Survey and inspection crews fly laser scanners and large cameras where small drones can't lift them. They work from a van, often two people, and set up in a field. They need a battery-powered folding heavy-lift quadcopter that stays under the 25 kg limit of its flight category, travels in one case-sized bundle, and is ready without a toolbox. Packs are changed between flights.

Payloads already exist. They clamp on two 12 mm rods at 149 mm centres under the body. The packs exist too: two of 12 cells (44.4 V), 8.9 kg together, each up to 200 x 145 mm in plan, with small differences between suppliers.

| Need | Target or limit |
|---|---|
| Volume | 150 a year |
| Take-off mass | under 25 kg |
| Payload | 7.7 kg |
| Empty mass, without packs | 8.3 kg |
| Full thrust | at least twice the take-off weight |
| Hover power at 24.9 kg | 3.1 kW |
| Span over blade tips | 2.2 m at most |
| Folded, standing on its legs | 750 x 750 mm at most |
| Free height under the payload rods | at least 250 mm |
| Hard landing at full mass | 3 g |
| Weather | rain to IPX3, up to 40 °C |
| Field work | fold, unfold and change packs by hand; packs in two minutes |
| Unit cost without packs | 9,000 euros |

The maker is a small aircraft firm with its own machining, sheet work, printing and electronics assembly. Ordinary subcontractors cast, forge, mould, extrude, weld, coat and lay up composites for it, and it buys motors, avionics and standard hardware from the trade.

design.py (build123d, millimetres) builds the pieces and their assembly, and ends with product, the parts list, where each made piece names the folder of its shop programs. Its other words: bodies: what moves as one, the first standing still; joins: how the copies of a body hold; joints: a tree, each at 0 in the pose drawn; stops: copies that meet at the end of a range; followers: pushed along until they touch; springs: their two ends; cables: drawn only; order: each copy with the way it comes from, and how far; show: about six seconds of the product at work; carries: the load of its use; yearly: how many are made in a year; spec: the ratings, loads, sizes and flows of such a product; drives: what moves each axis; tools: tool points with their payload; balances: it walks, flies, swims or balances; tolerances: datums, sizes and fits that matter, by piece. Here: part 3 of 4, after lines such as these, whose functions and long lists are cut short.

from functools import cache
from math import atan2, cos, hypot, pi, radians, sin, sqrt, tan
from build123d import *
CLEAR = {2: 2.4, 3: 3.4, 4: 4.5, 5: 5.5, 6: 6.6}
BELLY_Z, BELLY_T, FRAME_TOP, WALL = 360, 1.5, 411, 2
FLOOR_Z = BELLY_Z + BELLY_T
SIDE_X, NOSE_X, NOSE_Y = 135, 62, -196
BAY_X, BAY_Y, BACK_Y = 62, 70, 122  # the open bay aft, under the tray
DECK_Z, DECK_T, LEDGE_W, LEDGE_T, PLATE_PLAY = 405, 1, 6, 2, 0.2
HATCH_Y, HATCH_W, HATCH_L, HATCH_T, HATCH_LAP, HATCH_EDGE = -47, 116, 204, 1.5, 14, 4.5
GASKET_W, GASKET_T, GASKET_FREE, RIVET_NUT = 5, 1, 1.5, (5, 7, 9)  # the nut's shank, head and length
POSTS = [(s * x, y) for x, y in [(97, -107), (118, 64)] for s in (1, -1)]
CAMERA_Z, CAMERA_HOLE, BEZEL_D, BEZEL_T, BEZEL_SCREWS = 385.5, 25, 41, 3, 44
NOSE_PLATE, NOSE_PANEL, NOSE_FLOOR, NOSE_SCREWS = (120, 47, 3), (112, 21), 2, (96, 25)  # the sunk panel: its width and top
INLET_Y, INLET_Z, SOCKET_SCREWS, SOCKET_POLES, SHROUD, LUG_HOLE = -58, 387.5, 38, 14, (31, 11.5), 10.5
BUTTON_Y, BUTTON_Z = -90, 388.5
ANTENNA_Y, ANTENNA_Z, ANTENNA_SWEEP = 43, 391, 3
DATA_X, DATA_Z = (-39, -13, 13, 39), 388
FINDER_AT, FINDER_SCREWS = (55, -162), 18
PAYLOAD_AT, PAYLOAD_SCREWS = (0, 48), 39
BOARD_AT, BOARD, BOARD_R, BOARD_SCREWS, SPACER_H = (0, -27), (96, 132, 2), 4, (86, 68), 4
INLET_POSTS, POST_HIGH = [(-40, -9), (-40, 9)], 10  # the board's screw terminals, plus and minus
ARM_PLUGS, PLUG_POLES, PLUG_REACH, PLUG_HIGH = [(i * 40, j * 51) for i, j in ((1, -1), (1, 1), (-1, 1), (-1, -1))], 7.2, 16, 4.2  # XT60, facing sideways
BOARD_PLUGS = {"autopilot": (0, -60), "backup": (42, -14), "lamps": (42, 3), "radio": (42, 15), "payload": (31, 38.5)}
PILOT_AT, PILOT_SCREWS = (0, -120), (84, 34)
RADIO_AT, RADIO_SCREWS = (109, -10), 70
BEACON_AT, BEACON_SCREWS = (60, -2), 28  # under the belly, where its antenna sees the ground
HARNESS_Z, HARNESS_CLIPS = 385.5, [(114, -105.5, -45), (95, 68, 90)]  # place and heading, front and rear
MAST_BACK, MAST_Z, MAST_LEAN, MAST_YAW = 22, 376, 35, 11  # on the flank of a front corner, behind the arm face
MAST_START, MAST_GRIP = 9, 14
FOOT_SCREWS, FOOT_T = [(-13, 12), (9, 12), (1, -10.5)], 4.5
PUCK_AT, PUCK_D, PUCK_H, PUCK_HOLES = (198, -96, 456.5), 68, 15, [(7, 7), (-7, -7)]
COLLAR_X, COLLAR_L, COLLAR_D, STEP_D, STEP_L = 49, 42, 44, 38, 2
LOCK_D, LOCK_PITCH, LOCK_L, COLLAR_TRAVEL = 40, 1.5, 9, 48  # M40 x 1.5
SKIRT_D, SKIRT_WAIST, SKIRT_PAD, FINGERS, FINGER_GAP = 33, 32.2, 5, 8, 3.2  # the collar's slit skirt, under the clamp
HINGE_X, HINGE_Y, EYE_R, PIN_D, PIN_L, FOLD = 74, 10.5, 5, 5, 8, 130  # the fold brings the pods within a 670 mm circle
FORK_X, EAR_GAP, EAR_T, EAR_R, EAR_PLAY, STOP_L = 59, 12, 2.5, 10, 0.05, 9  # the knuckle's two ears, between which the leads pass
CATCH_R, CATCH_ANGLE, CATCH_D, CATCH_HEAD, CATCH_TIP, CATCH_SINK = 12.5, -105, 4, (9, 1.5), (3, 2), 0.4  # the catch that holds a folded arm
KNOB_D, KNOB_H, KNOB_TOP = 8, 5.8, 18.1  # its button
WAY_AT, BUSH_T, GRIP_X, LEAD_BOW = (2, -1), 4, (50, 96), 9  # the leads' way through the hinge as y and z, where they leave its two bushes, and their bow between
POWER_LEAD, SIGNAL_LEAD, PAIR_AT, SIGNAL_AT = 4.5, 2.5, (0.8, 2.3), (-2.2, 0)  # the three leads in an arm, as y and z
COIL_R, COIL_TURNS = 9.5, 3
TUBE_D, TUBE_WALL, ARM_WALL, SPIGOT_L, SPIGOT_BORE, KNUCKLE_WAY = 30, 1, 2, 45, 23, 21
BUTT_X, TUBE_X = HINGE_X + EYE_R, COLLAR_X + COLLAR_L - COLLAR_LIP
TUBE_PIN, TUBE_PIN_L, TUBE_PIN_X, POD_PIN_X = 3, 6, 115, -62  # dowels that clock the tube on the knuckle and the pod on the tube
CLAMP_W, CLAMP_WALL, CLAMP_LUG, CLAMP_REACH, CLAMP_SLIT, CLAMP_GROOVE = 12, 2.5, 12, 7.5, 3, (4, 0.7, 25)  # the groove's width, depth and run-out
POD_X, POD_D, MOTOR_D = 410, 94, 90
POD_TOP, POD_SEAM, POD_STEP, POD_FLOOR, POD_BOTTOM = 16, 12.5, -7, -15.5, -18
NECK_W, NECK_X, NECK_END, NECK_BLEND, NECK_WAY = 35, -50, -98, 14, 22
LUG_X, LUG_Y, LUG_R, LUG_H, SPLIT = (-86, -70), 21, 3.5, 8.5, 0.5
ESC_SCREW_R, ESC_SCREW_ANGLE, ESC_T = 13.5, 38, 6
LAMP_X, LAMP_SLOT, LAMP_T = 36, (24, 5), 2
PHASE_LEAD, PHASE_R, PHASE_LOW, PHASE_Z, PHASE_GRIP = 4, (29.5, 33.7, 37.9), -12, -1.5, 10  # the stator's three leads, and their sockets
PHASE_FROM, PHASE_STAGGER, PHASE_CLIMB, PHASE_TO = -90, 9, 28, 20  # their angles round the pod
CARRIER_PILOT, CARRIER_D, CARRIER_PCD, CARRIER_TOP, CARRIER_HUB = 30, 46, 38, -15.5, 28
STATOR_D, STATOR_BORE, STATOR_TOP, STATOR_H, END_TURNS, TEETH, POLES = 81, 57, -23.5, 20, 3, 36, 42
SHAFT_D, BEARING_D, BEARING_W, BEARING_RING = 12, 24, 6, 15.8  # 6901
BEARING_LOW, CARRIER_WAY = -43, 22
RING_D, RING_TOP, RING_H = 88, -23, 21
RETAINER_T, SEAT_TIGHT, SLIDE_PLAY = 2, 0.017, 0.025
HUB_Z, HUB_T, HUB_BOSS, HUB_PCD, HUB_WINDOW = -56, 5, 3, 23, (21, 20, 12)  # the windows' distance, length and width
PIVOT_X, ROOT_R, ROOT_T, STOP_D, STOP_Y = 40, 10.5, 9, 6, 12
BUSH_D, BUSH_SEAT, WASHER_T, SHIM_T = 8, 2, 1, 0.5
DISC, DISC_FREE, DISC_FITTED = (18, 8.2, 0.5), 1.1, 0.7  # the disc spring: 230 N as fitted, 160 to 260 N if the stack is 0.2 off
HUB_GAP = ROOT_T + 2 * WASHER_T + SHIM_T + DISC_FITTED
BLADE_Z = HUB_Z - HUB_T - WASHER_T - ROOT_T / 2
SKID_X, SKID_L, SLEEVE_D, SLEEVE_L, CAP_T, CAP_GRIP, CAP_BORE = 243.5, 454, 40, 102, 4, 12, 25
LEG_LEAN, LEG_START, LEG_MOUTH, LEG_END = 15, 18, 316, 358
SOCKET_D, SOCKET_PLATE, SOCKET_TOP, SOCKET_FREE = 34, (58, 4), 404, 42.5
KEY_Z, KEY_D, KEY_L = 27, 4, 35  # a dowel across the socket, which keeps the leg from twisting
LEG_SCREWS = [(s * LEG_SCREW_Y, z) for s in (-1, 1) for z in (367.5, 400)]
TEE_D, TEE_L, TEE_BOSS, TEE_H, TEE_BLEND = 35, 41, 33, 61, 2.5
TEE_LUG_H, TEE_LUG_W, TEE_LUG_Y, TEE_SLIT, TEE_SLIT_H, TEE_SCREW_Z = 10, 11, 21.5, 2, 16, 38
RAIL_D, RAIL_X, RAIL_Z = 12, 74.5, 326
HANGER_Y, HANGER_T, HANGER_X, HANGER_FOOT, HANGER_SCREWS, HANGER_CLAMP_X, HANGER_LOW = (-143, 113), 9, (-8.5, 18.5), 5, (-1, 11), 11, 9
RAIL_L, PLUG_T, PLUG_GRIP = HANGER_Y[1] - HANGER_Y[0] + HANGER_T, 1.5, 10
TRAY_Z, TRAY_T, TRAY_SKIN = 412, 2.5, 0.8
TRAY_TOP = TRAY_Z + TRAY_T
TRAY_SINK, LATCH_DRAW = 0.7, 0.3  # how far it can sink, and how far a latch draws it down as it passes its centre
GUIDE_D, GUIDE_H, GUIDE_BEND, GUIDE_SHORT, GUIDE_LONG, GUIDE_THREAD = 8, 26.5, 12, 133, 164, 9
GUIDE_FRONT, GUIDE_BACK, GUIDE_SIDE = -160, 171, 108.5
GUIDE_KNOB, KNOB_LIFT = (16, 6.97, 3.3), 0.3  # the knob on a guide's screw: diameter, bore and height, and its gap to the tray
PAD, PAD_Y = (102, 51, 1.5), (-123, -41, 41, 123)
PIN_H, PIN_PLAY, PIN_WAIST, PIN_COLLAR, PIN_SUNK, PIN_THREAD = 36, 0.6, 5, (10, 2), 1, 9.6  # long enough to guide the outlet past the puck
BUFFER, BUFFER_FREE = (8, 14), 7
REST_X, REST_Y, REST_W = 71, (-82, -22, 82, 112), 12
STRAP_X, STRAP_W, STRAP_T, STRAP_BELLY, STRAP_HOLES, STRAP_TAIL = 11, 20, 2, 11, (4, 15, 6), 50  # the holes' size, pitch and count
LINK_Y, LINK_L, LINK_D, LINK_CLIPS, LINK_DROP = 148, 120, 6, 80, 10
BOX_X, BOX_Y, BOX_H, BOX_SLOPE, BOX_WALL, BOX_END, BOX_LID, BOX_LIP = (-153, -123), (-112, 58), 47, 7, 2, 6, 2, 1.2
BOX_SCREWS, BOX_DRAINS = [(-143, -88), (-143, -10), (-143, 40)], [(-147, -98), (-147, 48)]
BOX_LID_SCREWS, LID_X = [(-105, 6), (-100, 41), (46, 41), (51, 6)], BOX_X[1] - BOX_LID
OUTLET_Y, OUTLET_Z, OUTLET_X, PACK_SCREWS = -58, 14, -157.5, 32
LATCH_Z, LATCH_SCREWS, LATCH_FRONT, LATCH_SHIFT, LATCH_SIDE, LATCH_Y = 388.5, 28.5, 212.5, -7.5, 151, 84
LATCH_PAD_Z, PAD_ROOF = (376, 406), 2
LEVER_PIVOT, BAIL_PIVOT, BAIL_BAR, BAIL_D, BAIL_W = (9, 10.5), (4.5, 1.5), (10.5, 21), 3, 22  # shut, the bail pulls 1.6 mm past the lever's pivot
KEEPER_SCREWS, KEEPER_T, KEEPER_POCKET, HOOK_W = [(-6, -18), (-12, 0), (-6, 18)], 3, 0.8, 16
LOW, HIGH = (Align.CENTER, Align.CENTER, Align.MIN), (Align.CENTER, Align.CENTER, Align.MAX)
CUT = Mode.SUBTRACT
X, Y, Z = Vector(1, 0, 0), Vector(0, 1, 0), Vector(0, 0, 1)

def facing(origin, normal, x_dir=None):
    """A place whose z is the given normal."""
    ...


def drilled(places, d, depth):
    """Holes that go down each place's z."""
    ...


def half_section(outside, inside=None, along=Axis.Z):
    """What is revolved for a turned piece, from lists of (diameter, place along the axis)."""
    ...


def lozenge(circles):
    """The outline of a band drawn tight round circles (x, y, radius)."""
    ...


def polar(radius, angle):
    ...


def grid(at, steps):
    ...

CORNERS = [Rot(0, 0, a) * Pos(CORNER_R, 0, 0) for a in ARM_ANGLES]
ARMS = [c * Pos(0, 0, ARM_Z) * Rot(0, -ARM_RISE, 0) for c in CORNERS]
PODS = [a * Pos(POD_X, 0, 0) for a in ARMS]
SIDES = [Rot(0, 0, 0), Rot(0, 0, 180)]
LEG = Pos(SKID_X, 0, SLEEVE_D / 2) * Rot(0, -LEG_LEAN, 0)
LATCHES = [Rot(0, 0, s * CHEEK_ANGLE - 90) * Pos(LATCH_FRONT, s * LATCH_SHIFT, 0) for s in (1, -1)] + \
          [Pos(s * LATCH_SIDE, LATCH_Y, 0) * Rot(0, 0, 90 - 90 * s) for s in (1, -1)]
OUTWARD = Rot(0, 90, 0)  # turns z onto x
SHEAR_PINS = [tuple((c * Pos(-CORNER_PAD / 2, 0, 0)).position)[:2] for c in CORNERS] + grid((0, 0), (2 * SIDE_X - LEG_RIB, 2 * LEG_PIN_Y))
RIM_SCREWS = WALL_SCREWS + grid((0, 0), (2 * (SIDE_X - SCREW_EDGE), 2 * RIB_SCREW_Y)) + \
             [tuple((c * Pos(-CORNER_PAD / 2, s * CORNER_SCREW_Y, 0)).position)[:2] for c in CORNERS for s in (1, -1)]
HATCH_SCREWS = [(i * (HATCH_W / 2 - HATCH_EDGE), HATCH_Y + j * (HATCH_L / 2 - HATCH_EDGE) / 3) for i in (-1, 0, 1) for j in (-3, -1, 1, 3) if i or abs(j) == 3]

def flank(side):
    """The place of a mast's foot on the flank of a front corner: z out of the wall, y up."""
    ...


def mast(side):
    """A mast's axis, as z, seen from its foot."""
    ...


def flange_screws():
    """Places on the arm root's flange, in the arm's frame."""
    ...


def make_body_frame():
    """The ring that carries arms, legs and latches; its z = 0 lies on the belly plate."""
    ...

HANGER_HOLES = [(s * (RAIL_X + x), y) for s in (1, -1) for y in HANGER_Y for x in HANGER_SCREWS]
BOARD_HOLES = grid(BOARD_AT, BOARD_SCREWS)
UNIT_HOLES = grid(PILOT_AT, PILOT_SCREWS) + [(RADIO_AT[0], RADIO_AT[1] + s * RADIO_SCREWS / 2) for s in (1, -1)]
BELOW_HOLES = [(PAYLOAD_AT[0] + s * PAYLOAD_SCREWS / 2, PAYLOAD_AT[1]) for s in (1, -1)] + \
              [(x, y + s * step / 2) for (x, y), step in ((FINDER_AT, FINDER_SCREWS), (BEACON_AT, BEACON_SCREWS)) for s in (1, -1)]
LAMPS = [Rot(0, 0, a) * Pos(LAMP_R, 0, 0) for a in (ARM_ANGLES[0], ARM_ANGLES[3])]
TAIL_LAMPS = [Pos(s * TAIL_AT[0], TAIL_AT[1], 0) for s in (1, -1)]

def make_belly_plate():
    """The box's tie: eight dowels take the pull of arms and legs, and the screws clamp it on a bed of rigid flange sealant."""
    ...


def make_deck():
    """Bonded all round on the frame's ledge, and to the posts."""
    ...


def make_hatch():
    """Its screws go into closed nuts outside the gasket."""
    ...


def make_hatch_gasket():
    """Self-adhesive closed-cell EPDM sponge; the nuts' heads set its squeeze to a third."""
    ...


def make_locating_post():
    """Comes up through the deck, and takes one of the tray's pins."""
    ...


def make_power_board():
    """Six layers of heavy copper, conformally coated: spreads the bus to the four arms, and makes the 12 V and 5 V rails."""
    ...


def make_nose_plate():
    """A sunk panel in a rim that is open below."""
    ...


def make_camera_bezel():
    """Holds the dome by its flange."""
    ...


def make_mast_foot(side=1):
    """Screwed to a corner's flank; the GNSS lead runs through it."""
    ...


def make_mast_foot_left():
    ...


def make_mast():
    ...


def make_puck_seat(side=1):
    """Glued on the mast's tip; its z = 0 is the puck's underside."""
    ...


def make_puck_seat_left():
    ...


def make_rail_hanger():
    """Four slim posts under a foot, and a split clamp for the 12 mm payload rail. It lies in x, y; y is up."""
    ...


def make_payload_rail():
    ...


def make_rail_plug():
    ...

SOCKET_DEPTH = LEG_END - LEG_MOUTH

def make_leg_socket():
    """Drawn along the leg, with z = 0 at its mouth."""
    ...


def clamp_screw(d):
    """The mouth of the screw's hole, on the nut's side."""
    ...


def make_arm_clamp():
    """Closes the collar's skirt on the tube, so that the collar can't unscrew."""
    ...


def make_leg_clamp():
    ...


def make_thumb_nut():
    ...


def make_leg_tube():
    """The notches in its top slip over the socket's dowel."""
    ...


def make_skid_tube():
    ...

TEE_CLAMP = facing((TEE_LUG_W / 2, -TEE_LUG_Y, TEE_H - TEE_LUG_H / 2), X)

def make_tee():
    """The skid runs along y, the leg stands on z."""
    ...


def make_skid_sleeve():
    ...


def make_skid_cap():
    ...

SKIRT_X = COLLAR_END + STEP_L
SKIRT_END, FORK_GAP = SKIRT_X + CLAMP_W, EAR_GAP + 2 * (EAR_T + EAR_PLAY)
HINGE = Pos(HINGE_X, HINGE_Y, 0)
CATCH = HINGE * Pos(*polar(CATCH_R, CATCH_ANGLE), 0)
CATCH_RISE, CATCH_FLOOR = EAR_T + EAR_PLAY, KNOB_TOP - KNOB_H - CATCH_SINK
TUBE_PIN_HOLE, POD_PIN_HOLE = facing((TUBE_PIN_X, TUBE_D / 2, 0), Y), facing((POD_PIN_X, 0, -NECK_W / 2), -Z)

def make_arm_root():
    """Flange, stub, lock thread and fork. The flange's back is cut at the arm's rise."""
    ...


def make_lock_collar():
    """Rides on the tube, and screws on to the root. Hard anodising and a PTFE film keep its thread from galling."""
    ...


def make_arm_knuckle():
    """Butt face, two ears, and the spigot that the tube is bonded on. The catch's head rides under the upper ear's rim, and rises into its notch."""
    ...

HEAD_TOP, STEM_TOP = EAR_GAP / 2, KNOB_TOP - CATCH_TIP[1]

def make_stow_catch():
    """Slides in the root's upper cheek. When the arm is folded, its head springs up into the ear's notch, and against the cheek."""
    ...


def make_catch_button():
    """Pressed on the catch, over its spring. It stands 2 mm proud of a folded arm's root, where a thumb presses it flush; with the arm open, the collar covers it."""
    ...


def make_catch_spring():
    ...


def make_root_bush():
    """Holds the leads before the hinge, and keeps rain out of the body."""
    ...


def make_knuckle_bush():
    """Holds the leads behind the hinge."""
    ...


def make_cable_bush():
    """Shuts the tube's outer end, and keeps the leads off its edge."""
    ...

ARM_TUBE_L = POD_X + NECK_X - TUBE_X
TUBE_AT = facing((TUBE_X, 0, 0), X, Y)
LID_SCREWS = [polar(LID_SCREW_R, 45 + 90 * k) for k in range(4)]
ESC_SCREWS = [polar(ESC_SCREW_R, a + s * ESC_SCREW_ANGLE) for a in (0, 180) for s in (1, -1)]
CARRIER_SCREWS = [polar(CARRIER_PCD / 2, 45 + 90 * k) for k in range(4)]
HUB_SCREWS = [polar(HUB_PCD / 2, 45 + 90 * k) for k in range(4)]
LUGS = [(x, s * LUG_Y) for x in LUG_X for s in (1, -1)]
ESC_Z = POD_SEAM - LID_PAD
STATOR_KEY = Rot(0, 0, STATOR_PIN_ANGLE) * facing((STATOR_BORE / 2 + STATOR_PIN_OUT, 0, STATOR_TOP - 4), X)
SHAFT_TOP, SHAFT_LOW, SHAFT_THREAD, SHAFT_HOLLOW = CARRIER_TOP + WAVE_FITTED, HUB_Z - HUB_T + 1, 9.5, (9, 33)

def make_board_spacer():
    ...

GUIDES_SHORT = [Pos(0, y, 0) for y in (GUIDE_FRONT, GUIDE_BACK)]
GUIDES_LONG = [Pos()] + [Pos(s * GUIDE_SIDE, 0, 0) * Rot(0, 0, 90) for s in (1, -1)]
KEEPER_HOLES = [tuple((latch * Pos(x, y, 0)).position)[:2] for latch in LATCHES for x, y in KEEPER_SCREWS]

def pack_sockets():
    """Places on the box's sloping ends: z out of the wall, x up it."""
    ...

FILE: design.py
def make_puck():
    with BuildPart() as puck:
        with BuildSketch(Plane.XZ):
            with BuildLine():
                Polyline((0, PUCK_H), (0, 0), (16, 0), (PUCK_D / 2 - 1, 4.5), (PUCK_D / 2, 5.5), (PUCK_D / 2, 11), (PUCK_D / 2 - 1, 12))
                TangentArc((0, PUCK_H), (PUCK_D / 2 - 1, 12), tangent=(1, 0))
            make_face()
        revolve()
        with BuildSketch(Plane.XY.offset(PUCK_H)):  # the lamp windows' seams
            with GridLocations(PUCK_D - 8, 0, 2, 1):
                Rectangle(12, 9)
                Rectangle(10.5, 7.5, mode=CUT)
        extrude(amount=-3.2, mode=CUT)
        drilled([facing((s * x, y, 0), -Z) for x, y in PUCK_HOLES for s in (1, -1)], 3, 7)
    return puck.part


def make_camera():
    """Board camera with two ears; z = 0 lies against the wall's inside, and the lens looks along z."""
    with BuildPart() as camera:
        with BuildSketch():
            SlotOverall(BEZEL_SCREWS + 8, 10)
        extrude(amount=-4)
        Box(28, 28, 18, align=HIGH)
        revolve(half_section([(15, 0), (15, 10), (13, 12)]))
        drilled([Pos(0, 0, 12)], 9, 1)
        drilled([Pos(s * BEZEL_SCREWS / 2, 0, 0) for s in (1, -1)], 3, 4)
    return camera.part


def make_dome():
    with BuildPart() as dome:
        Sphere(CAMERA_HOLE / 2, arc_size1=0, align=None)
        Cylinder(CAMERA_HOLE / 2 + 3.5, 1, align=LOW)
        Sphere(CAMERA_HOLE / 2 - 1, mode=CUT)
    return dome.part


def make_unit(size, holes, top=None):
    """A cased unit of the avionics, with tapped holes in its underside."""
    with BuildPart() as unit:
        with BuildSketch():
            RectangleRounded(*size[:2], 3)
        extrude(amount=size[2])
        if top:
            with BuildSketch(Plane.XY.offset(size[2])):
                RectangleRounded(*top[:2], 4)
            extrude(amount=top[2])
        drilled([facing((x, y, 0), -Z) for x, y in holes], 3, 7)
    return unit.part


UNITS = {"Autopilot": ((94, 44, 17), grid((0, 0), PILOT_SCREWS), (38, 38, 14)),
         "Radio": ((30, 79, 15), [(0, s * RADIO_SCREWS / 2) for s in (1, -1)], (24, 40, 2)),
         "Beacon": ((25, 36, 12), [(0, s * BEACON_SCREWS / 2) for s in (1, -1)], None),
         "Rangefinder": ((18, 28, 13), [(0, s * FINDER_SCREWS / 2) for s in (1, -1)], (12, 24, 0.5))}


def make_payload_socket():
    """Its z = 0 lies under the belly plate."""
    with BuildPart() as socket:
        with BuildSketch():
            RectangleRounded(48, 18, 4)
        extrude(amount=-5)
        with BuildSketch():
            RectangleRounded(28, 10, 3)
        extrude(amount=12)
        with BuildSketch(Plane.XY.offset(-5)):
            RectangleRounded(25, 7.5, 2)
        extrude(amount=8, mode=CUT)
        drilled([Pos(s * PAYLOAD_SCREWS / 2, 0, 0) for s in (1, -1)], 3, 5)
    return socket.part


def make_lamp(length, width, high):
    with BuildPart() as lamp:
        with BuildSketch():
            SlotOverall(length, width, rotation=90)
        extrude(amount=-high)
    return lamp.part


LEVER_W, LEVER_T, LEVER_L = 15.5, 1.5, 18.5
# The safety catch slides along y in an ear of the base: its tongue's x and z, and width; the ear's y, from and to; the pull that frees the lever
TONGUE_AT, TONGUE_W, TONGUE_EAR, TONGUE_OUT = (7.75, -6), 2.5, (8.2, 12.2), 1.8


def make_latch_base():
    """Its z = 0 is the height of its screws."""
    with BuildPart() as base:
        extrude(Plane.YZ * lozenge([(s * LATCH_SCREWS / 2, 0, 4.5) for s in (1, -1)] + [(s * 4, 10, 3) for s in (1, -1)] + [(sum(TONGUE_EAR) / 2, TONGUE_AT[1], 3)]), LEVER_T, dir=X)
        with BuildSketch(Plane.XZ):
            with Locations(LEVER_PIVOT):
                Circle(2.5)
                Rectangle(LEVER_PIVOT[0], 5, align=(Align.MAX, Align.CENTER))
        extrude(amount=LEVER_W / 2 - LEVER_T - 0.1, both=True)
        with Locations(facing((LEVER_PIVOT[0], 0, LEVER_PIVOT[1]), Y)):
            Cylinder(1.45, LEVER_W)
        (x, z), (y0, y1) = TONGUE_AT, TONGUE_EAR
        with Locations((0, y0, z)):
            Box(11, y1 - y0, 5, align=(Align.MIN, Align.MIN, Align.CENTER))
        with Locations((x, y0, z)):  # the tongue's way, and the room for its shoulder
            for wide, deep in ((TONGUE_W, y1 - y0), (TONGUE_W + 2, TONGUE_OUT + 1.1)):
                Box(wide + 0.2, deep, TONGUE_W + 0.2, align=(Align.CENTER, Align.MIN, Align.CENTER), mode=CUT)
        drilled([Pos(LEVER_T, s * LATCH_SCREWS / 2, 0) * OUTWARD for s in (1, -1)], CLEAR[3], LEVER_T)
    return base.part


def make_latch_lever():
    side = lozenge([(*LEVER_PIVOT, 3), (*BAIL_PIVOT, BAIL_PIVOT[0] - LEVER_T), (9.5, 1.2 - LEVER_L, 1.2)])
    with BuildPart() as lever:
        extrude(Plane.XZ.offset(-LEVER_W / 2) * side, LEVER_W, dir=-Y)
        with BuildSketch(Plane.XZ):
            Polygon((0, -LEVER_L + 3), (9.5, -LEVER_L + 3), (10, 6.5), (14, 6.5), (14, 16), (0, 16), align=None)
        extrude(amount=LEVER_W / 2 - LEVER_T, both=True, mode=CUT)
        drilled([facing((x, LEVER_W / 2, z), Y) for x, z in (LEVER_PIVOT, BAIL_PIVOT)], BAIL_D + 0.05, LEVER_W)
        with Locations((TONGUE_AT[0], LEVER_W / 2, TONGUE_AT[1])):
            Box(TONGUE_W + 0.4, 2 * LEVER_T + 0.4, TONGUE_W + 0.4, mode=CUT)
    return lever.part


def make_latch_catch():
    """A tongue that locks the shut lever until its grip is pulled along y. Its bevel lets the lever snap shut; its spring is left out."""
    (x, z), (y0, y1), w, tip = TONGUE_AT, TONGUE_EAR, TONGUE_W / 2, LEVER_W / 2 - LEVER_T + 0.1
    with BuildPart() as catch:
        with BuildSketch(Plane.XY.offset(z)):
            Polygon((x - w, tip), (x - w + 0.7, tip), (x + w, y0 - 0.1), (x + w, y0 + 0.1), (x + w + 1, y0 + 0.1), (x + w + 1, y0 + 1.1), (x + w, y0 + 1.1), (x + w, y1 + 1),
                    (x - w, y1 + 1), (x - w, y0 + 1.1), (x - w - 1, y0 + 1.1), (x - w - 1, y0 + 0.1), (x - w, y0 + 0.1), align=None)
        extrude(amount=w, both=True)
        with Locations((x, y1, z)):
            Box(6.5, 6.3, 4, align=(Align.CENTER, Align.MIN, Align.CENTER))
    return catch.part


def make_latch_bail():
    """A closed loop of wire, through the lever and over the keeper's hook."""
    way = Vector(BAIL_BAR[0] - BAIL_PIVOT[0], 0, BAIL_BAR[1] - BAIL_PIVOT[1])
    plane = Plane((BAIL_PIVOT[0], 0, BAIL_PIVOT[1]), Y, Y.cross(way))
    with BuildPart() as bail:
        with BuildLine(plane):
            FilletPolyline((-BAIL_W / 2, 0), (BAIL_W / 2, 0), (BAIL_W / 2, way.length), (-BAIL_W / 2, way.length), radius=3, close=True)
        with BuildSketch(Plane(plane.origin, z_dir=Y)):
            Circle(BAIL_D / 2)
        sweep()
    return bail.part


# ---------------------------------------------------------------- layout, in the order of assembly

places, bodies, joins = {}, {"frame": []}, []
FLIP = Rot(180, 0, 0)


def xyz(v):
    return [round(c, 4) + 0.0 for c in Vector(v)]


def way(place, axis=Z):
    """One of a place's own directions, in the aircraft's frame."""
    return (place * Pos(axis)).position - place.position


def last(piece, back=0):
    return f"{piece}-{len(places[piece]) - back}"


def fit(piece, spots, body="frame", come=Z, travel=40, path=None):
    """Adds copies to a body, and gives their steps. They come from that direction, or along that path, of their own frame."""
    steps = []
    for spot in spots if isinstance(spots, list) else [spots]:
        places.setdefault(piece, []).append(spot)
        bodies.setdefault(body, []).append(last(piece))
        move = {"path": [xyz(way(spot, p)) for p in path]} if path else {"from": xyz(way(spot, come)), "travel": travel}
        if steps and all(steps[-1][key] == move[key] for key in move):
            steps[-1]["put"].append(last(piece))
        else:
            steps.append({"put": [last(piece)], **move})
    return steps


def together(*steps):
    """The parts of one bought unit go in as one."""
    return [{**steps[0][0], "put": [copy for step in steps for copy in step[0]["put"]]}]


def group(name, steps, come, travel):
    """Built aside, then put in."""
    steps[0] = {"put": steps[0]["put"]}
    return [{"group": name, "steps": steps}, {"put": ["@" + name], "from": xyz(come), "travel": travel}]


def join(how, first, *others):
    joins.extend([last(first), last(other), how] for other in others)


def above(points, z):
    return [Pos(x, y, z) for x, y in points]


def below(points, z):
    return [Pos(x, y, z) * FLIP for x, y in points]


def build_box():
    """The bonded shell, and the dowels that the belly plate goes on."""
    steps = [{"put": fit("Body frame", Pos(0, 0, FLOOR_Z))[0]["put"]}]
    for x, y in SHEAR_PINS:
        steps += fit("Shear dowel", Pos(x, y, BELLY_Z), come=-Z)
        join("press", "Shear dowel", "Body frame")
    deck = fit("Deck", Pos(0, 0, DECK_Z))
    for x, y in HATCH_SCREWS:
        deck += fit("Rivet nut", Pos(x, y, DECK_Z + DECK_T))
        join("crimp", "Rivet nut", "Deck")
    steps += group("deck", deck, Z, 40)
    join("glue", "Deck", "Body frame")
    for x, y in POSTS:
        steps += fit("Locating post", Pos(x, y, FLOOR_Z), come=-Z, travel=60)
        join("glue", "Locating post", "Deck")
    return steps


def build_belly():
    board_z = FLOOR_Z + SPACER_H
    steps = fit("Belly plate", Pos(0, 0, BELLY_Z))
    steps += fit("Board spacer", above(BOARD_HOLES, FLOOR_Z)) + fit("Power board", Pos(*BOARD_AT, board_z))
    steps += fit("Button M3x14", below(BOARD_HOLES, BELLY_Z)) + fit("Lock nut M3", above(BOARD_HOLES, board_z + BOARD[2]))
    for unit, at in (("Autopilot", PILOT_AT), ("Radio", RADIO_AT)):
        steps += fit(unit, Pos(*at, FLOOR_Z))
    steps += fit("Button M3x6", below(UNIT_HOLES, BELLY_Z))
    steps += fit("Rangefinder", Pos(*FINDER_AT, BELLY_Z) * FLIP) + fit("Beacon", Pos(*BEACON_AT, BELLY_Z) * FLIP) + fit("Payload socket", Pos(*PAYLOAD_AT, BELLY_Z), come=-Z)
    join("glue", "Belly plate", "Beacon", "Body frame")
    for piece, lamps in (("Lamp", LAMPS), ("Tail lamp", TAIL_LAMPS)):
        for lamp in lamps:
            steps += fit(piece, lamp * Pos(0, 0, BELLY_Z), come=-Z)
            join("glue", piece, "Belly plate")
    steps += fit("Button M3x6", above(BELOW_HOLES, FLOOR_Z))
    for s in (1, -1):
        for x, y, heading in HARNESS_CLIPS:
            steps += fit("Cable clamp", Pos(s * x, y, FLOOR_Z) * Rot(0, 0, s * heading))
            join("glue", "Cable clamp", "Belly plate")
    for s in (1, -1):
        hangers = [facing((s * RAIL_X, y, RAIL_Z), -s * Y, s * X) for y in HANGER_Y]
        steps += fit("Rail hanger", hangers, come=-Y)
        rail = facing((s * RAIL_X, HANGER_Y[0] - HANGER_T / 2, RAIL_Z), Y)
        steps += fit("Payload rail", rail, come=-Z, travel=RAIL_L + 60)
        joins.extend([last("Rail hanger", k), last("Payload rail"), "clamp"] for k in (0, 1))
        steps += fit("Cap M3x16", [h * facing((HANGER_CLAMP_X, -HANGER_LOW, 0), -Y) for h in hangers])
        for end in (rail, rail * Pos(0, 0, RAIL_L) * FLIP):
            steps += fit("Rail plug", end, come=-Z)
            join("glue", "Rail plug", "Payload rail")
    steps += fit("Button M3x6", above(HANGER_HOLES, FLOOR_Z))
    return group("belly", steps, -Z, 70) + fit("Button M3x6", below(RIM_SCREWS, BELLY_Z)) + fit("Button M3x8", below(POSTS, BELLY_Z))


def build_walls():
    nose = facing((0, NOSE_Y, CAMERA_Z), -Y, X)
    panel, inlet = nose * Pos(0, 0, NOSE_FLOOR), facing((-SIDE_X, INLET_Y, INLET_Z), -X, Y)
    steps = fit("Camera", nose * Pos(0, 0, -WALL), path=[-15 * Z, -60 * Y]) + fit("Nose plate", nose)
    steps += fit("Cap M2x6", [panel * Pos(x, y, 0) for x, y in grid((0, 0), NOSE_SCREWS)])
    steps += fit("Dome", panel) + fit("Camera bezel", panel)
    steps += fit("Button M3x14", [panel * Pos(s * BEZEL_SCREWS / 2, 0, BEZEL_T) for s in (1, -1)])
    steps += fit("Power inlet", inlet) + fit("Cap M3x10", [inlet * Pos(s * SOCKET_SCREWS / 2, 0, 3) for s in (1, -1)])
    join("glue", "Body frame", "Nose plate", "Power inlet")
    steps += fit("Stop button", facing((-SIDE_X, BUTTON_Y, BUTTON_Z), -X))
    steps += fit("Data socket", [facing((x, BAY_Y, DATA_Z), Y) for x in DATA_X])
    for s, side in zip((1, -1), SIDES):
        steps += fit("Antenna", Pos(s * SIDE_X, ANTENNA_Y, ANTENNA_Z) * Rot(ANTENNA_SWEEP, 0, 0) * side, come=X)
        steps += fit("Nut M6", facing((s * (SIDE_X - WALL), ANTENNA_Y, ANTENNA_Z), -s * X), travel=12)
        socket = side * LEG * Pos(0, 0, LEG_MOUTH)
        steps += fit("Leg socket", socket, come=X) + fit("Cap M4x12", [side * facing((SIDE_X + SOCKET_PLATE[1], y, z), X) for y, z in LEG_SCREWS])
        steps += fit("Leg dowel", socket * facing((-KEY_L / 2, 0, KEY_Z), X), travel=KEY_L + 5)
        join("press", "Leg dowel", "Leg socket")
    return steps


def tighten(clamp, d, body):
    """A clamp's screw and thumb nut."""
    mouth = clamp * clamp_screw(d)
    return fit("Cap M4x20", mouth * Pos(0, 0, -CLAMP_LUG) * FLIP, body) + fit("Thumb nut", mouth, body, travel=15)


def build_pod(n, pod):
    arm, rotor, up = f"arm {n}", f"rotor {n}", way(pod)
    steps = fit("Stator carrier", pod, arm)
    for z, come in ((BEARING_LOW, -Z), (CARRIER_TOP - BEARING_W, Z)):
        steps += together(fit("Bearing outer ring", pod * Pos(0, 0, z), arm, come), fit("Bearing inner ring", pod * Pos(0, 0, z), rotor, come))
        join("press", "Bearing outer ring", "Stator carrier")
    stack = pod * Pos(0, 0, STATOR_TOP)
    steps += fit("Stator dowel", pod * STATOR_KEY * FLIP, arm, -Z, 15) + together(fit("Stator", stack, arm, -Z, 60), fit("Winding", stack, arm))
    join("press", "Stator dowel", "Stator carrier")
    join("glue", "Stator", "Stator carrier")
    bell = fit("Bell", pod, rotor) + fit("Motor shaft", pod, rotor, travel=60) + fit("Magnet ring", pod * Pos(0, 0, RING_TOP), rotor)
    join("press", "Motor shaft", "Bell")
    join("glue", "Magnet ring", "Bell")
    steps += group(f"bell {n}", bell, -up, 60)
    join("glue", "Bearing inner ring", "Motor shaft")
    steps += fit("Wave spring", pod * Pos(0, 0, CARRIER_TOP), rotor) + fit("Shaft retainer", pod * Pos(0, 0, SHAFT_TOP), rotor)
    steps += fit("Button M4x10", pod * Pos(0, 0, SHAFT_TOP + RETAINER_T), rotor)
    steps += fit("Pod housing", pod, arm) + fit("Cap M4x10", [pod * p for p in above(CARRIER_SCREWS, POD_FLOOR)], arm, travel=50)
    steps += fit("Tube dowel", pod * POD_PIN_HOLE * FLIP, arm, -Z, 15)
    join("press", "Tube dowel", "Pod housing")
    return group(f"pod {n}", steps, -up, 50)


def close_pod(n, pod):
    arm = f"arm {n}"
    lid = fit("Pod lid", pod, arm) + fit("Lamp window", pod * Pos(LAMP_X, 0, POD_TOP - LAMP_T), arm) + fit("Speed controller", pod * Pos(0, 0, ESC_Z), arm, -Z)
    join("glue", "Lamp window", "Pod lid")
    lid += fit("Cap M3x10", [pod * p for p in below(ESC_SCREWS, ESC_Z - ESC_T)], arm)
    return group(f"lid {n}", lid, way(pod), 50) + fit("Cap M2x6", [pod * p for p in above(LID_SCREWS, POD_TOP - 2)], arm)


def build_hinge(n, root):
    """The root with its catch; then the knuckle and tube, whose ear slides over the catch while its button is held down."""
    arm, catch, grip = f"arm {n}", f"catch {n}", lambda x: root * facing((x, 0, 0), X, Y)
    steps = fit("Arm root", root) + fit("Root bush", grip(GRIP_X[0] - BUSH_T), come=-Z, travel=GRIP_X[0] + 10)
    steps += fit("Stow catch", root * CATCH, catch, path=[(FORK_GAP / 2 - KNOB_TOP - 0.5) * Z, 20 * X])
    steps += fit("Catch spring", root * CATCH * Pos(0, 0, CATCH_FLOOR)) + fit("Catch button", root * CATCH, catch)
    tube = fit("Arm knuckle", root, arm) + fit("Knuckle bush", grip(GRIP_X[1]), arm, travel=SPIGOT_L)
    tube += fit("Arm tube", root * TUBE_AT, arm, travel=60) + fit("Tube dowel", root * TUBE_PIN_HOLE * FLIP, arm, -Z, 15)
    steps += group(f"tube {n}", tube, way(root, X), 40)
    for turn in (Pos(), FLIP):
        steps += fit("Hinge pin", root * HINGE * turn * Pos(0, 0, EAR_GAP / 2 + 0.1), travel=15)
        join("glue", "Hinge pin", "Arm root")
    join("glue", "Arm knuckle", "Arm tube", "Tube dowel")
    for bush, seat in (("Root bush", "Arm root"), ("Knuckle bush", "Arm knuckle"), ("Catch button", "Stow catch")):
        join("press", seat, bush)
    return group(f"hinge {n}", steps, way(CORNERS[n - 1], X), 40)


def build_arm(n, root, pod):
    arm, collar, clamp = f"arm {n}", f"collar {n}", root * facing((SKIRT_X, 0, 0), X, -Y)
    steps = build_hinge(n, root)
    for place in flange_screws():
        steps += fit("Cap M4x10" if place.position.Z > 0 else "Cap M4x12", root * place)
    steps += fit("Lock collar", root, collar, X, POD_X) + fit("Arm clamp", clamp, collar, travel=ARM_TUBE_L + 10) + tighten(clamp, SKIRT_D, collar)
    steps += fit("Cable bush", pod * facing((NECK_X - BUSH_T - 1, 0, 0), X, Y), arm)
    steps += build_pod(n, pod) + fit("Pod cap", pod, arm) + fit("Cap M3x16", [pod * p for p in below(LUGS, -LUG_H)], arm, travel=60)
    join("clamp", "Arm clamp", "Lock collar")
    join("clamp", "Arm tube", "Pod housing", "Pod cap")
    join("press", "Arm tube", "Cable bush")
    return steps + close_pod(n, pod)


def build_propeller(n, hub, blade):
    """From the yoke up: disc spring, shim, PTFE, blade, PTFE. The bushes set the gap, so the spring keeps its force whatever the screws' torque."""
    rotor, floor = f"rotor {n}", HUB_Z - HUB_T - HUB_GAP
    pivots = [hub * Rot(0, 0, a) * Pos(PIVOT_X, 0, 0) for a in (0, 180)]
    layer = lambda piece, z: fit(piece, [p * Pos(0, 0, z) for p in pivots], rotor)
    steps = fit("Hub yoke", hub * Pos(0, 0, floor - HUB_T), rotor) + layer("Blade bush", floor - BUSH_SEAT)
    steps += layer("Disc spring", floor) + layer("Shim", floor + DISC_FITTED) + layer("Blade washer", floor + DISC_FITTED + SHIM_T)
    for letter, pivot in zip("ab", pivots):
        steps += fit(blade, pivot * Pos(0, 0, BLADE_Z), f"blade {n}{letter}")
    steps += layer("Blade washer", HUB_Z - HUB_T - WASHER_T) + fit("Hub plate", hub * Pos(0, 0, HUB_Z), rotor)
    steps += fit("Button M5x25", [p * Pos(0, 0, floor - HUB_T) * FLIP for p in pivots], rotor)
    return group(f"propeller {n}", steps, -way(hub), 40) + fit("Cap M3x30", [hub * p for p in below(HUB_SCREWS, floor - HUB_T)], rotor)


def build_leg(n, leg):
    body, skid = f"leg {n}", leg * facing((0, -SKID_L / 2, 0), Y, X)
    clamp = leg * Pos(0, 0, LEG_MOUTH + 1) * Rot(0, 0, -90)
    band = fit("Leg clamp", clamp, come=-Z) + tighten(clamp, SOCKET_D, "frame")
    joins.append([f"Leg clamp-{n}", f"Leg socket-{n}", "clamp"])
    steps = fit("Tee", leg, body) + fit("Skid tube", skid, body, travel=SKID_L) + fit("Leg tube", leg * Pos(0, 0, LEG_START), body, travel=60)
    join("clamp", "Tee", "Leg tube")
    join("glue", "Tee", "Skid tube")
    steps += fit("Cap M3x10", leg * TEE_CLAMP, body)
    steps += fit("Tapping 2.9x9.5", [leg * facing((s * d / 2, 0, z), s * X) for s in (1, -1) for d, z in ((TEE_D, 0), (TEE_BOSS, TEE_SCREW_Z))], body)
    for end in (skid, skid * Pos(0, 0, SKID_L) * FLIP):
        steps += fit("Skid sleeve", end, body, -Z, SLEEVE_L + 10) + fit("Skid cap", end, body, -Z)
        join("press", "Skid tube", "Skid sleeve")
        join("glue", "Skid tube", "Skid cap")
    return band + group(body, steps, -way(leg), 60)


def close_hatch():
    """The leads are plugged in and screwed down through the opening first."""
    seat = DECK_Z + DECK_T
    steps = fit("Hatch gasket", Pos(0, 0, seat - (GASKET_FREE - GASKET_T) / 2)) + fit("Hatch", Pos(0, 0, seat + GASKET_T))
    join("glue", "Hatch gasket", "Deck")
    return steps + fit("Button M3x8", above(HATCH_SCREWS, seat + GASKET_T + HATCH_T))


def build_tray():
    top = Pos(0, 0, TRAY_TOP)
    steps = fit("Tray", Pos(0, 0, TRAY_Z), "tray")
    for y in PAD_Y:
        steps += fit("Battery pad", top * Pos(0, y, 0), "tray")
        join("glue", "Battery pad", "Tray")
    for piece, spots, span in (("Short guide", GUIDES_SHORT, GUIDE_SHORT), ("Long guide", GUIDES_LONG, GUIDE_LONG)):
        steps += fit(piece, [top * p for p in spots], "tray")
        for screw in [p * Pos(s * span / 2, 0, TRAY_Z) * FLIP for p in spots for s in (1, -1)]:
            steps += fit("Cap M4x10", screw, "tray") + fit("Guide knob", screw * Pos(0, 0, KNOB_LIFT), "tray", travel=15)
            join("press", "Guide knob", "Cap M4x10")
    steps += fit("Tray pin", above(POSTS, TRAY_Z), "tray", -Z) + fit("Button M4x10", above(POSTS, TRAY_TOP), "tray")
    stowage = facing((0, LINK_Y, TRAY_TOP - TRAY_SKIN), X, Y)
    for s in (1, -1):
        steps += fit("Lead clip", stowage * Pos(0, 0, s * LINK_CLIPS / 2), "tray", -Y)
        join("glue", "Lead clip", "Tray")
    steps += fit("Link lead", stowage * Pos(0, -LINK_DROP, 0), "tray", -Y)
    joins.extend([last("Lead clip", k), last("Link lead"), "clamp"] for k in (0, 1))
    steps += fit("Latch keeper", [top * p for p in LATCHES], "tray")
    steps += fit("Button M3x10", above(KEEPER_HOLES, TRAY_TOP + KEEPER_T), "tray") + fit("Lock nut M3", below(KEEPER_HOLES, TRAY_Z), "tray")
    outlet = top * facing((OUTLET_X, OUTLET_Y, OUTLET_Z), -X, Y)
    box = fit("Power box", top, "tray") + fit("Power outlet", outlet, "tray")
    box += fit("Tapping 2.9x9.5", [outlet * Pos(s * SOCKET_SCREWS / 2, 0, 3) for s in (1, -1)], "tray")
    for socket in pack_sockets():
        box += fit("Pack socket", top * socket, "tray") + fit("Tapping 2.9x9.5", [top * socket * Pos(s * PACK_SCREWS / 2, 0, 1.5) for s in (1, -1)], "tray")
        join("glue", "Power box", "Pack socket")
    lid = top * facing((LID_X, 0, 0), X, Y)
    box += fit("Box lid", lid, "tray") + fit("Tapping 2.9x9.5", [lid * p for p in above(BOX_LID_SCREWS, BOX_LID)], "tray")
    join("glue", "Power box", "Power outlet", "Box lid")
    steps += group("power box", box, Z, 60) + fit("Tapping 2.9x9.5", below(BOX_SCREWS, TRAY_Z), "tray")
    buffers = []
    for latch in LATCHES:
        buffers += fit("Tray buffer", latch * Pos(-BUFFER[0] / 2, 0, LATCH_PAD_Z[1]))
        join("glue", "Tray buffer", "Body frame")
    for rest in above([(s * REST_X, y) for s in (1, -1) for y in REST_Y], DECK_Z + DECK_T):
        buffers += fit("Tray rest", rest)
        join("glue", "Tray rest", "Deck")
    for x, y, guide in ((-STRAP_X, GUIDE_FRONT, "Short guide-1"), (STRAP_X, 0, "Long guide-1")):
        steps += [{"put": fit("Battery strap", top * Pos(x, y, GUIDE_H), "tray")[0]["put"], "in_place": "threaded"}]
        joins.append([last("Battery strap"), guide, "tie"])
    steps = buffers + group("tray", steps, Z, PIN_H + 10)
    for n, latch in enumerate(LATCHES, 1):
        spot, path = latch * Pos(0, 0, LATCH_Z), [2.7 * Z, 40 * X]
        steps += together(fit("Latch base", spot, path=path), fit("Latch lever", spot, f"lever {n}", path=path), fit("Latch bail", spot, f"bail {n}", path=path),
                          fit("Latch catch", spot, f"safety {n}", path=path))
        steps += fit("Button M3x8", [spot * Pos(LEVER_T, s * LATCH_SCREWS / 2, 0) * OUTWARD for s in (1, -1)])
    return steps


def build_mast(side):
    foot, seat = [piece + ("" if side > 0 else " left") for piece in ("Mast foot", "Puck seat")]
    puck = Pos(side * PUCK_AT[0], *PUCK_AT[1:])
    steps = fit(foot, flank(side), travel=15)
    for x, y in FOOT_SCREWS:
        steps += fit("Button M3x10", flank(side) * Pos(side * x, y, FOOT_T), travel=15)
    steps += fit("Mast", flank(side) * mast(side) * Pos(0, 0, MAST_START))
    steps += fit(seat, puck, come=way(flank(side) * mast(side))) + fit("GNSS puck", puck)
    join("glue", "Mast", foot, seat)
    return steps + fit("Button M3x8", [puck * Pos(side * x, y, -3) * FLIP for x, y in PUCK_HOLES], travel=12)


HUBS = [pod * Rot(0, 0, 90) for pod in PODS]
SPINS = (-1, 1, -1, 1)  # seen from above, 1 is anticlockwise; two propellers of each hand, so that their torques cancel
order = build_box() + build_walls()
for n in range(4):
    order += build_arm(n + 1, ARMS[n], PODS[n])
order += build_belly() + close_hatch() + build_leg(1, SIDES[0] * LEG) + build_leg(2, SIDES[1] * LEG) + build_tray() + build_mast(1) + build_mast(-1)

for n in range(4):
    order += build_propeller(n + 1, HUBS[n], "Blade" if SPINS[n] > 0 else "Blade clockwise")


# ---------------------------------------------------------------- axes

def at(place, *offset):
    return xyz((place * Pos(*offset)).position)


UNLOCKED, COLLAR_RUN = 360 * LOCK_L / LOCK_PITCH, POD_X + NECK_END - SKIRT_END  # after six turns the collar is off its thread, and slides along the tube
STOWED, LEVER_OPEN = 7, 110  # the rotor's turn that keeps its folded blades off the leg and the antenna
joints, stops, drives, followers, springs = [], [], [], [], []
for n, (root, pod, hub, spin) in enumerate(zip(ARMS, PODS, HUBS, SPINS), 1):
    blade = "Blade" if spin > 0 else "Blade clockwise"
    stowed = {f"collar {n}.slide": COLLAR_TRAVEL, f"collar {n % 4 + 1}.slide": COLLAR_TRAVEL, f"blade {n}a": 90, f"blade {n}b": -90, f"rotor {n}": STOWED}
    # The collar holds the arm open, and its thumb nut is slackened before it turns. The catch holds the arm folded.
    # A folded pod lies beside the next arm's hinge, so that arm's collar is slid back first too.
    joints += [{"name": f"fold {n}", "type": "hinge", "on": "frame", "moves": f"arm {n}", "at": at(root, HINGE_X, HINGE_Y, 0), "axis": xyz(way(root)), "range": [0, FOLD],
                "after": stowed, "holds_by": [f"Lock collar-{n}", f"Arm root-{n}"]},
               {"name": f"collar {n}", "type": "turn-slide", "on": f"arm {n}", "moves": f"collar {n}", "at": at(root, COLLAR_X, 0, 0), "axis": xyz(way(root, X)),
                "range": [0, COLLAR_RUN], "holds_by": [f"Lock collar-{n}", f"Arm tube-{n}"]},
               {"name": f"catch {n}", "type": "slide", "on": "frame", "moves": f"catch {n}", "at": at(root * CATCH, 0, 0, 0), "axis": xyz(way(root)), "range": [-CATCH_SINK, CATCH_RISE],
                "after": {**stowed, f"fold {n}": FOLD}},
               {"name": f"rotor {n}", "type": "hinge", "on": f"arm {n}", "moves": f"rotor {n}", "at": at(pod, 0, 0, STATOR_TOP), "axis": xyz(way(pod))}]
    stops += [{"joint": f"fold {n}", "at": a, "between": [f"Arm knuckle-{n}", f"Arm root-{n}"]} for a in (0, FOLD)]
    stops += [{"joint": f"collar {n}.slide", "at": x, "between": [f"Lock collar-{n}", f"{piece}-{n}"]} for x, piece in ((0, "Arm knuckle"), (COLLAR_RUN, "Pod housing"))]
    stops += [{"joint": f"catch {n}", "at": z, "between": [f"{piece}-{n}", f"Arm root-{n}"]} for z, piece in ((-CATCH_SINK, "Catch button"), (CATCH_RISE, "Stow catch"))]
    springs.append({"copy": f"Catch spring-{n}", "from": ["frame", at(root * CATCH, 0, 0, CATCH_FLOOR)], "to": [f"catch {n}", at(root * CATCH, 0, 0, STEM_TOP)]})
    # 100 rpm/V on 44.4 V, 0.095 N m/A: 6 N m at 63 A
    drives.append({"joint": f"rotor {n}", "by": [f"Stator-{n}", f"Magnet ring-{n}"], "rated": 3.3, "peak": 6, "speed": 21600, "brake": False})
    for k, letter in enumerate("ab"):
        name = f"blade {n}{letter}"
        joints.append({"name": name, "type": "hinge", "on": f"rotor {n}", "moves": name, "at": at(hub, PIVOT_X * (1 - 2 * k), 0, BLADE_Z), "axis": xyz(way(hub)), "range": [-90, 90],
                       "holds_by": [f"Blade washer-{4 * n - 3 + k}", bodies[name][0]]})
        stops += [{"joint": name, "at": a, "between": [bodies[name][0], f"Hub yoke-{n}"]} for a in (-90, 90)]
for n, latch in enumerate(LATCHES, 1):
    joints += [{"name": f"latch {n}", "type": "hinge", "on": "frame", "moves": f"lever {n}", "at": at(latch, LEVER_PIVOT[0], 0, LATCH_Z + LEVER_PIVOT[1]), "axis": xyz(way(latch, -Y)),
                "range": [0, LEVER_OPEN], "after": {"tray": -LATCH_DRAW, f"safety {n}": TONGUE_OUT}, "holds_by": [f"Latch bail-{n}", f"Latch keeper-{n}"]},
               {"name": f"safety {n}", "type": "slide", "on": "frame", "moves": f"safety {n}", "at": at(latch, TONGUE_AT[0], TONGUE_EAR[1], LATCH_Z + TONGUE_AT[1]), "axis": xyz(way(latch, Y)),
                "range": [0, TONGUE_OUT], "holds_by": [f"Latch catch-{n}", f"Latch base-{n}"]},
               {"name": f"bail {n}", "type": "hinge", "on": f"lever {n}", "moves": f"bail {n}", "at": at(latch, BAIL_PIVOT[0], 0, LATCH_Z + BAIL_PIVOT[1]), "axis": xyz(way(latch, Y)),
                "range": [0, 150]}]
    stops.append({"joint": f"latch {n}", "at": 0, "between": [f"Latch lever-{n}", f"Latch base-{n}"]})
    stops += [{"joint": f"safety {n}", "at": y, "between": [f"Latch catch-{n}", f"Latch base-{n}"]} for y in (0, TONGUE_OUT)]
    followers.append({"joint": f"bail {n}", "between": [f"Latch bail-{n}", f"Latch keeper-{n}"], "pushed": True})  # a finger swings the slack bail off its hook
# The four latches hold the tray; once they are open, only its weight keeps it on its pins
joints.append({"name": "tray", "type": "slide", "on": "frame", "moves": "tray", "at": [0, 0, TRAY_Z], "axis": [0, 0, 1], "range": [-TRAY_SINK, PIN_H + 4], "comes_out": True, "holds_by": "hand",
               "after": {f"{part} {n}": angle for n in range(1, 5) for part, angle in (("latch", LEVER_OPEN), ("bail", 150))}})
stops.append({"joint": "tray", "at": -TRAY_SINK, "between": ["Tray-1", "Arm root-1"]})
for n, side in enumerate(SIDES, 1):
    joints.append({"name": f"leg {n}", "type": "slide", "on": "frame", "moves": f"leg {n}", "at": at(side * LEG, 0, 0, LEG_MOUTH), "axis": xyz(-way(side * LEG)),
                   "range": [0, SOCKET_DEPTH + 3], "comes_out": True, "lifted": True, "holds_by": [f"Leg socket-{n}", f"Leg tube-{n}"]})



def lead(d, colour, *corners, sheath="rubber"):
    """A cable along straight runs, with bends of three diameters or more. A corner is a point on the frame, (body, point), or (body, point, heading) on a curve."""
    owners = [c[0] if isinstance(c, tuple) and isinstance(c[0], str) else "frame" for c in corners]
    points = [Vector(c[1] if isinstance(c, tuple) and isinstance(c[0], str) else c) for c in corners]
    ways = [(b - a).normalized() for a, b in zip(points, points[1:])]
    through = [[owners[0], xyz(points[0]), xyz(ways[0])]]
    for corner, owner, point, before, after in zip(corners[1:], owners[1:], points[1:], ways, ways[1:]):
        if isinstance(corner, tuple) and isinstance(corner[0], str) and len(corner) == 3:
            through.append([owner, xyz(point), xyz(corner[2])])
            continue
        reach = 3.1 * d * tan(radians(before.get_angle(after)) / 2)
        ends = [(point - before * reach, before), (point + after * reach, after)] if reach > 1 else [(point, (before + after).normalized())]
        through += [[owner, xyz(p), xyz(heading)] for p, heading in ends]
    return {"d": d, "finish": f"{colour} {sheath}", "through": through + [[owners[-1], xyz(points[-1]), xyz(ways[-1])]]}


def spot(place, *offset):
    return (place * Pos(*offset)).position


def down_to(point, z):
    """The last two corners of a lead that comes at height z, and is plugged in from above."""
    return (*point[:2], z), point


def up_from(point, z):
    return down_to(point, z)[::-1]


def on_board(point, high=0):
    return BOARD_AT[0] + point[0], BOARD_AT[1] + point[1], FLOOR_Z + SPACER_H + BOARD[2] + high


def plug_of(name):
    return on_board(BOARD_PLUGS[name], 7)


def on_pilot(x, y):
    return PILOT_AT[0] + x, PILOT_AT[1] + y, FLOOR_Z + UNITS["Autopilot"][0][2]


def on_radio(x, y):
    return RADIO_AT[0] + x, RADIO_AT[1] + y, FLOOR_Z + UNITS["Radio"][0][2] + UNITS["Radio"][2][2]


def curve(body, point, steps):
    """Corners along a curve that runs from 0 to 1."""
    return [(body, point(k / steps), (point(k / steps + 0.001) - point(k / steps - 0.001)).normalized()) for k in range(steps + 1)]


def coil(n, y, z):
    """A lead's turns inside the tube."""
    start, end = TUBE_X + SPIGOT_L + 4, POD_X + POD_PIN_X - 6

    def point(t):
        radius, angle = hypot(y, z) + (COIL_R - hypot(y, z)) * sin(pi * min(0.5, 2 * t, 2 - 2 * t)) ** 2, atan2(z, y) + 2 * pi * COIL_TURNS * t
        return spot(ARMS[n], start + (end - start) * t, radius * cos(angle), radius * sin(angle))
    return curve(f"arm {n + 1}", point, 4 * COIL_TURNS)


def phase_lead(n, k):
    """From the winding up through an air window, and a quarter round the pod's floor to the controller. It is long enough to be plugged in with the lid lifted."""
    start, ease = PHASE_FROM + k * PHASE_STAGGER, lambda t: sin(pi / 2 * min(max(t, 0), 1)) ** 2

    def point(t):
        angle = start + (PHASE_TO - start) * t
        down = max(1 - (angle - start) / PHASE_CLIMB, 0) ** 2
        z = PHASE_LOW + (STATOR_TOP + END_TURNS - PHASE_LOW) * down + (PHASE_Z - PHASE_LOW) * ease(2 * t - 1)
        return spot(PODS[n], *polar(PHASE_R[k] + (PHASE_R[1] - PHASE_R[k]) * down / 2, angle), z)
    return lead(PHASE_LEAD, "black", *curve(f"arm {n + 1}", point, 8))


def harness(n):
    """Places on an arm's bundle inside the body, with x along it."""
    side, front = (1 if ARMS[n].position.X > 0 else -1), ARMS[n].position.Y < 0
    x, y, heading = HARNESS_CLIPS[0 if front else 1]
    clip = Pos(side * x, y, HARNESS_Z) * Rot(0, 0, heading if side > 0 else 180 - heading)
    return [clip * Pos(s, 0, 0) for s in ((-22, 5) if front else (-20, 0, 27))]


def arm_way(n, y, z):
    """Through the body, the hinge's two bushes and the tube. The bow straightens half way through the fold, and is a bend of nearly three diameters' radius at its end.
    The coil gives the slack for lifting the pod's lid."""
    root, arm, (near, far) = ARMS[n], f"arm {n + 1}", GRIP_X
    held = lambda body, x, bow=0: (body, spot(root, x, WAY_AT[0] + y - bow, WAY_AT[1] + z), way(root, X))
    return [*[spot(place, 0, y, z) for place in harness(n)], spot(root, -22, y, z), held("frame", near - BUSH_T), held("frame", near),
            held("frame", (near + far) / 2, LEAD_BOW + (PAIR_AT[0] - y) / 2), held(arm, far), held(arm, far + BUSH_T), *coil(n, y, z),
            (arm, spot(PODS[n], NECK_X + 1, y, z)), (arm, spot(PODS[n], -22.5, 3 * y, z))]


# Bus, 44.4 V from two 12-cell packs, which are sold apart: 70 A in hover, 230 A for seconds. It has no fuse, since one that blew would drop the aircraft.
#   Pack sockets -> outlet: 8 AWG thin-wall. Outlet -> inlet: the link lead, which is the isolator; with the packs off it is stowed under the tray.
#   Outlet and inlet both have minus aft, at their pointed end. Inlet -> power board: 6 AWG thin-wall, with crimped lugs on M5 terminals.
#   Power board -> each 80 A speed controller: 12 AWG silicone, 18 A in hover, 63 A peak; an XT60 plug at the board, and bullets, which pass the bushes singly, at the pod.
#   Controller -> winding: the stator's three 12 AWG silicone leads, with sleeved 3.5 mm bullets, since the pod is vented.
#   The motors have no brake or encoder. Each controller takes its throttle from the autopilot by a twisted lead.
# 5 V, 3 A, from a converter of its own: autopilot 0.6 A, and by it the GNSS pucks, rangefinder and beacon, 0.6 A.
# 12 V, 3 A, from a second: radio 0.35 A, camera 0.2 A (by the radio), lamps 0.25 A (by a fuse), and a 5 V, 2 A module for the autopilot's second input.
# The payload shares no converter with the aircraft: 12 V, 2 A from a third, 5 V, 1.5 A from a module behind that, and the bus by a 10 A fuse.
# Each of the four fuses on the bus breaks 1,500 A.
# The board's five small plugs differ in series or pin count, so no lead fits another rail's socket.
# The stop button goes to the autopilot's safety input, which takes the throttle from all four controllers.
POLES_OF = ((-1, "red"), (1, "black"))
cables = []
for n, (pod, (x, y)) in enumerate(zip(PODS, ARM_PLUGS)):
    side, front = (1 if x > 0 else -1), y < 0
    for s, colour in POLES_OF:
        mouth = Vector(on_board((x + side * PLUG_REACH, y - s * side * PLUG_POLES / 2), PLUG_HIGH))
        way_out = arm_way(n, PAIR_AT[0], s * PAIR_AT[1])
        twist = (mouth + 12 * side * X + way_out[0]) / 2 + s * Vector(0, -0.5 * side, 0.8)
        cables.append(lead(POWER_LEAD, colour, mouth, mouth + 12 * side * X, twist, *way_out))
    start = [*up_from(on_pilot(side * 44, 16), 391), (side * 76, -86, 391)] if front else [*up_from(on_pilot(side * 36, 16), 398), (side * 66, -40, 398), (side * 88, 25, 392)]
    cables += [lead(SIGNAL_LEAD, "white", *start, *arm_way(n, *SIGNAL_AT)), *[phase_lead(n, k) for k in range(3)]]
for (s, colour), post in zip(POLES_OF, INLET_POSTS):
    y, lug = INLET_Y + s * SOCKET_POLES / 2, Vector(on_board(post, POST_HIGH + LINK_D / 2))
    cables.append(lead(LINK_D, colour, (10 - SIDE_X, y, INLET_Z), (-108, y, INLET_Z), lug - 25 * X, lug, sheath="plastic"))
    for socket in pack_sockets():
        cup = (OUTLET_X + 10, OUTLET_Y + s * SOCKET_POLES / 2, TRAY_TOP + OUTLET_Z)
        cables.append(lead(5, colour, *[("tray", p) for p in (cup, (cup[0] + 15, *cup[1:]), spot(Pos(0, 0, TRAY_TOP) * socket, -s * 5.5, 0, -18.5))], sheath="plastic"))
for s in (1, -1):
    stalk = flank(s) * mast(s)
    inward = spot(stalk, 0, 0, -5.5)
    cables.append(lead(3, "black", spot(stalk, 0, 0, (PUCK_AT[2] - MAST_Z) / way(stalk).Z), inward, (s * 112, -129, 367), (s * 70, -122, 367), (s * UNITS["Autopilot"][0][0] / 2, -122, 367)))
    lamp = xyz(LAMPS[s < 0].position + BELLY_Z * Z)
    cables.append(lead(2, "black", *up_from(lamp, 374), (s * 106, -96, 374), (s * 84, -66, 376), (s * 50, -56, 394), *down_to(xyz(Vector(plug_of("lamps")) - s * 1.2 * Y), 394)))
    tail = xyz(TAIL_LAMPS[s < 0].position + BELLY_Z * Z)
    cables.append(lead(2, "black", *up_from(tail, 374), (s * 110, 80, 374), (s * 102, 52, 397), (s * 64, 8, 397), *down_to(xyz(Vector(plug_of("lamps")) - s * 1.2 * X), 397)))
    antenna = [(s * (SIDE_X - 10), ANTENNA_Y, ANTENNA_Z), (s * 108, ANTENNA_Y, ANTENNA_Z)]
    cables.append(lead(2, "black", *antenna, *([] if s > 0 else [(-60, 38, 401), (60, 38, 401)]), *down_to(on_radio(s * 8, 16), ANTENNA_Z if s > 0 else 401)))
for x, end, z in zip(DATA_X, (on_pilot(-24, 4), on_pilot(-24, 16), on_radio(-8, 4), on_radio(0, 8)), (395, 395, 394, 397)):
    cables.append(lead(2.5, "black", (x, BAY_Y - 10, DATA_Z), (x, BAY_Y - 24, DATA_Z), *([(x, 20, z)] if x < 0 else []), *down_to(end, z)))
payload = lambda x: (PAYLOAD_AT[0] + x, PAYLOAD_AT[1], BELLY_Z + 12)
cables += [
    lead(3, "black", *up_from(plug_of("autopilot"), 391), *down_to(on_pilot(24, 16), 391)),
    lead(3, "black", *up_from(plug_of("backup"), 390), *down_to(on_pilot(30, 19), 390)),
    lead(3, "black", *up_from(plug_of("radio"), 391), *down_to(on_radio(-8, -4), 391)),
    lead(3, "black", *up_from(on_pilot(32, 4), 394), (72, -100, 394), *down_to(on_radio(0, -16), 394)),
    lead(3, "black", (0, NOSE_Y + WALL + 18, CAMERA_Z), (0, -160, CAMERA_Z), (30, -150, 398), (78, -110, 398), *down_to(on_radio(8, -16), 398)),
    lead(2.5, "black", *up_from((*FINDER_AT, BELLY_Z), 390), *down_to(on_pilot(40, -16), 390)),
    lead(2.5, "black", (14 - SIDE_X, BUTTON_Y, BUTTON_Z), (-113, BUTTON_Y, BUTTON_Z), (-100, BUTTON_Y, 396), *down_to(on_pilot(-44, 4), 396)),
    lead(2.5, "black", *up_from((*BEACON_AT, BELLY_Z), 387), *down_to(on_pilot(40, 8), 387)),
    lead(4, "black", *up_from(plug_of("payload"), 390), *down_to(payload(4), 390)),
    lead(3, "black", *up_from(payload(-6), 398), *down_to(on_pilot(28, 10), 398)),
]

# ---------------------------------------------------------------- the aircraft

def copies(name, piece):
    return [place * piece for place in places[name]]


if __name__ == "__main__":
    assembly = Compound(children=[
        *copies("Body frame", make_body_frame()),  # Body frame
        *copies("Belly plate", make_belly_plate()),  # Belly plate
        *copies("Deck", make_deck()),  # Deck
        *copies("Hatch", make_hatch()),  # Hatch
        *copies("Hatch gasket", make_hatch_gasket()),  # Hatch gasket
        *copies("Locating post", make_locating_post()),  # Locating post
        *copies("Power board", make_power_board()),  # Power board
        *copies("Board spacer", make_board_spacer()),  # Board spacer
        *copies("Nose plate", make_nose_plate()),  # Nose plate
        *copies("Camera bezel", make_camera_bezel()),  # Camera bezel
        *copies("Mast foot", make_mast_foot()),  # Mast foot
        *copies("Mast foot left", make_mast_foot_left()),  # Mast foot left
        *copies("Mast", make_mast()),  # Mast
        *copies("Puck seat", make_puck_seat()),  # Puck seat
        *copies("Puck seat left", make_puck_seat_left()),  # Puck seat left
        *copies("Rail hanger", make_rail_hanger()),  # Rail hanger
        *copies("Payload rail", make_payload_rail()),  # Payload rail
        *copies("Rail plug", make_rail_plug()),  # Rail plug
        *copies("Leg socket", make_leg_socket()),  # Leg socket
        *copies("Leg clamp", make_leg_clamp()),  # Leg clamp
        *copies("Thumb nut", make_thumb_nut()),  # Thumb nut
        *copies("Leg tube", make_leg_tube()),  # Leg tube
        *copies("Tee", make_tee()),  # Tee
        *copies("Skid tube", make_skid_tube()),  # Skid tube
        *copies("Skid sleeve", make_skid_sleeve()),  # Skid sleeve
        *copies("Skid cap", make_skid_cap()),  # Skid cap
        *copies("Arm root", make_arm_root()),  # Arm root
        *copies("Lock collar", make_lock_collar()),  # Lock collar
        *copies("Arm knuckle", make_arm_knuckle()),  # Arm knuckle
        *copies("Stow catch", make_stow_catch()),  # Stow catch
        *copies("Catch spring", make_catch_spring()),  # Catch spring
        *copies("Catch button", make_catch_button()),  # Catch button
        *copies("Knuckle bush", make_knuckle_bush()),  # Knuckle bush
        *copies("Root bush", make_root_bush()),  # Root bush
        *copies("Cable bush", make_cable_bush()),  # Cable bush
        *copies("Arm clamp", make_arm_clamp()),  # Arm clamp
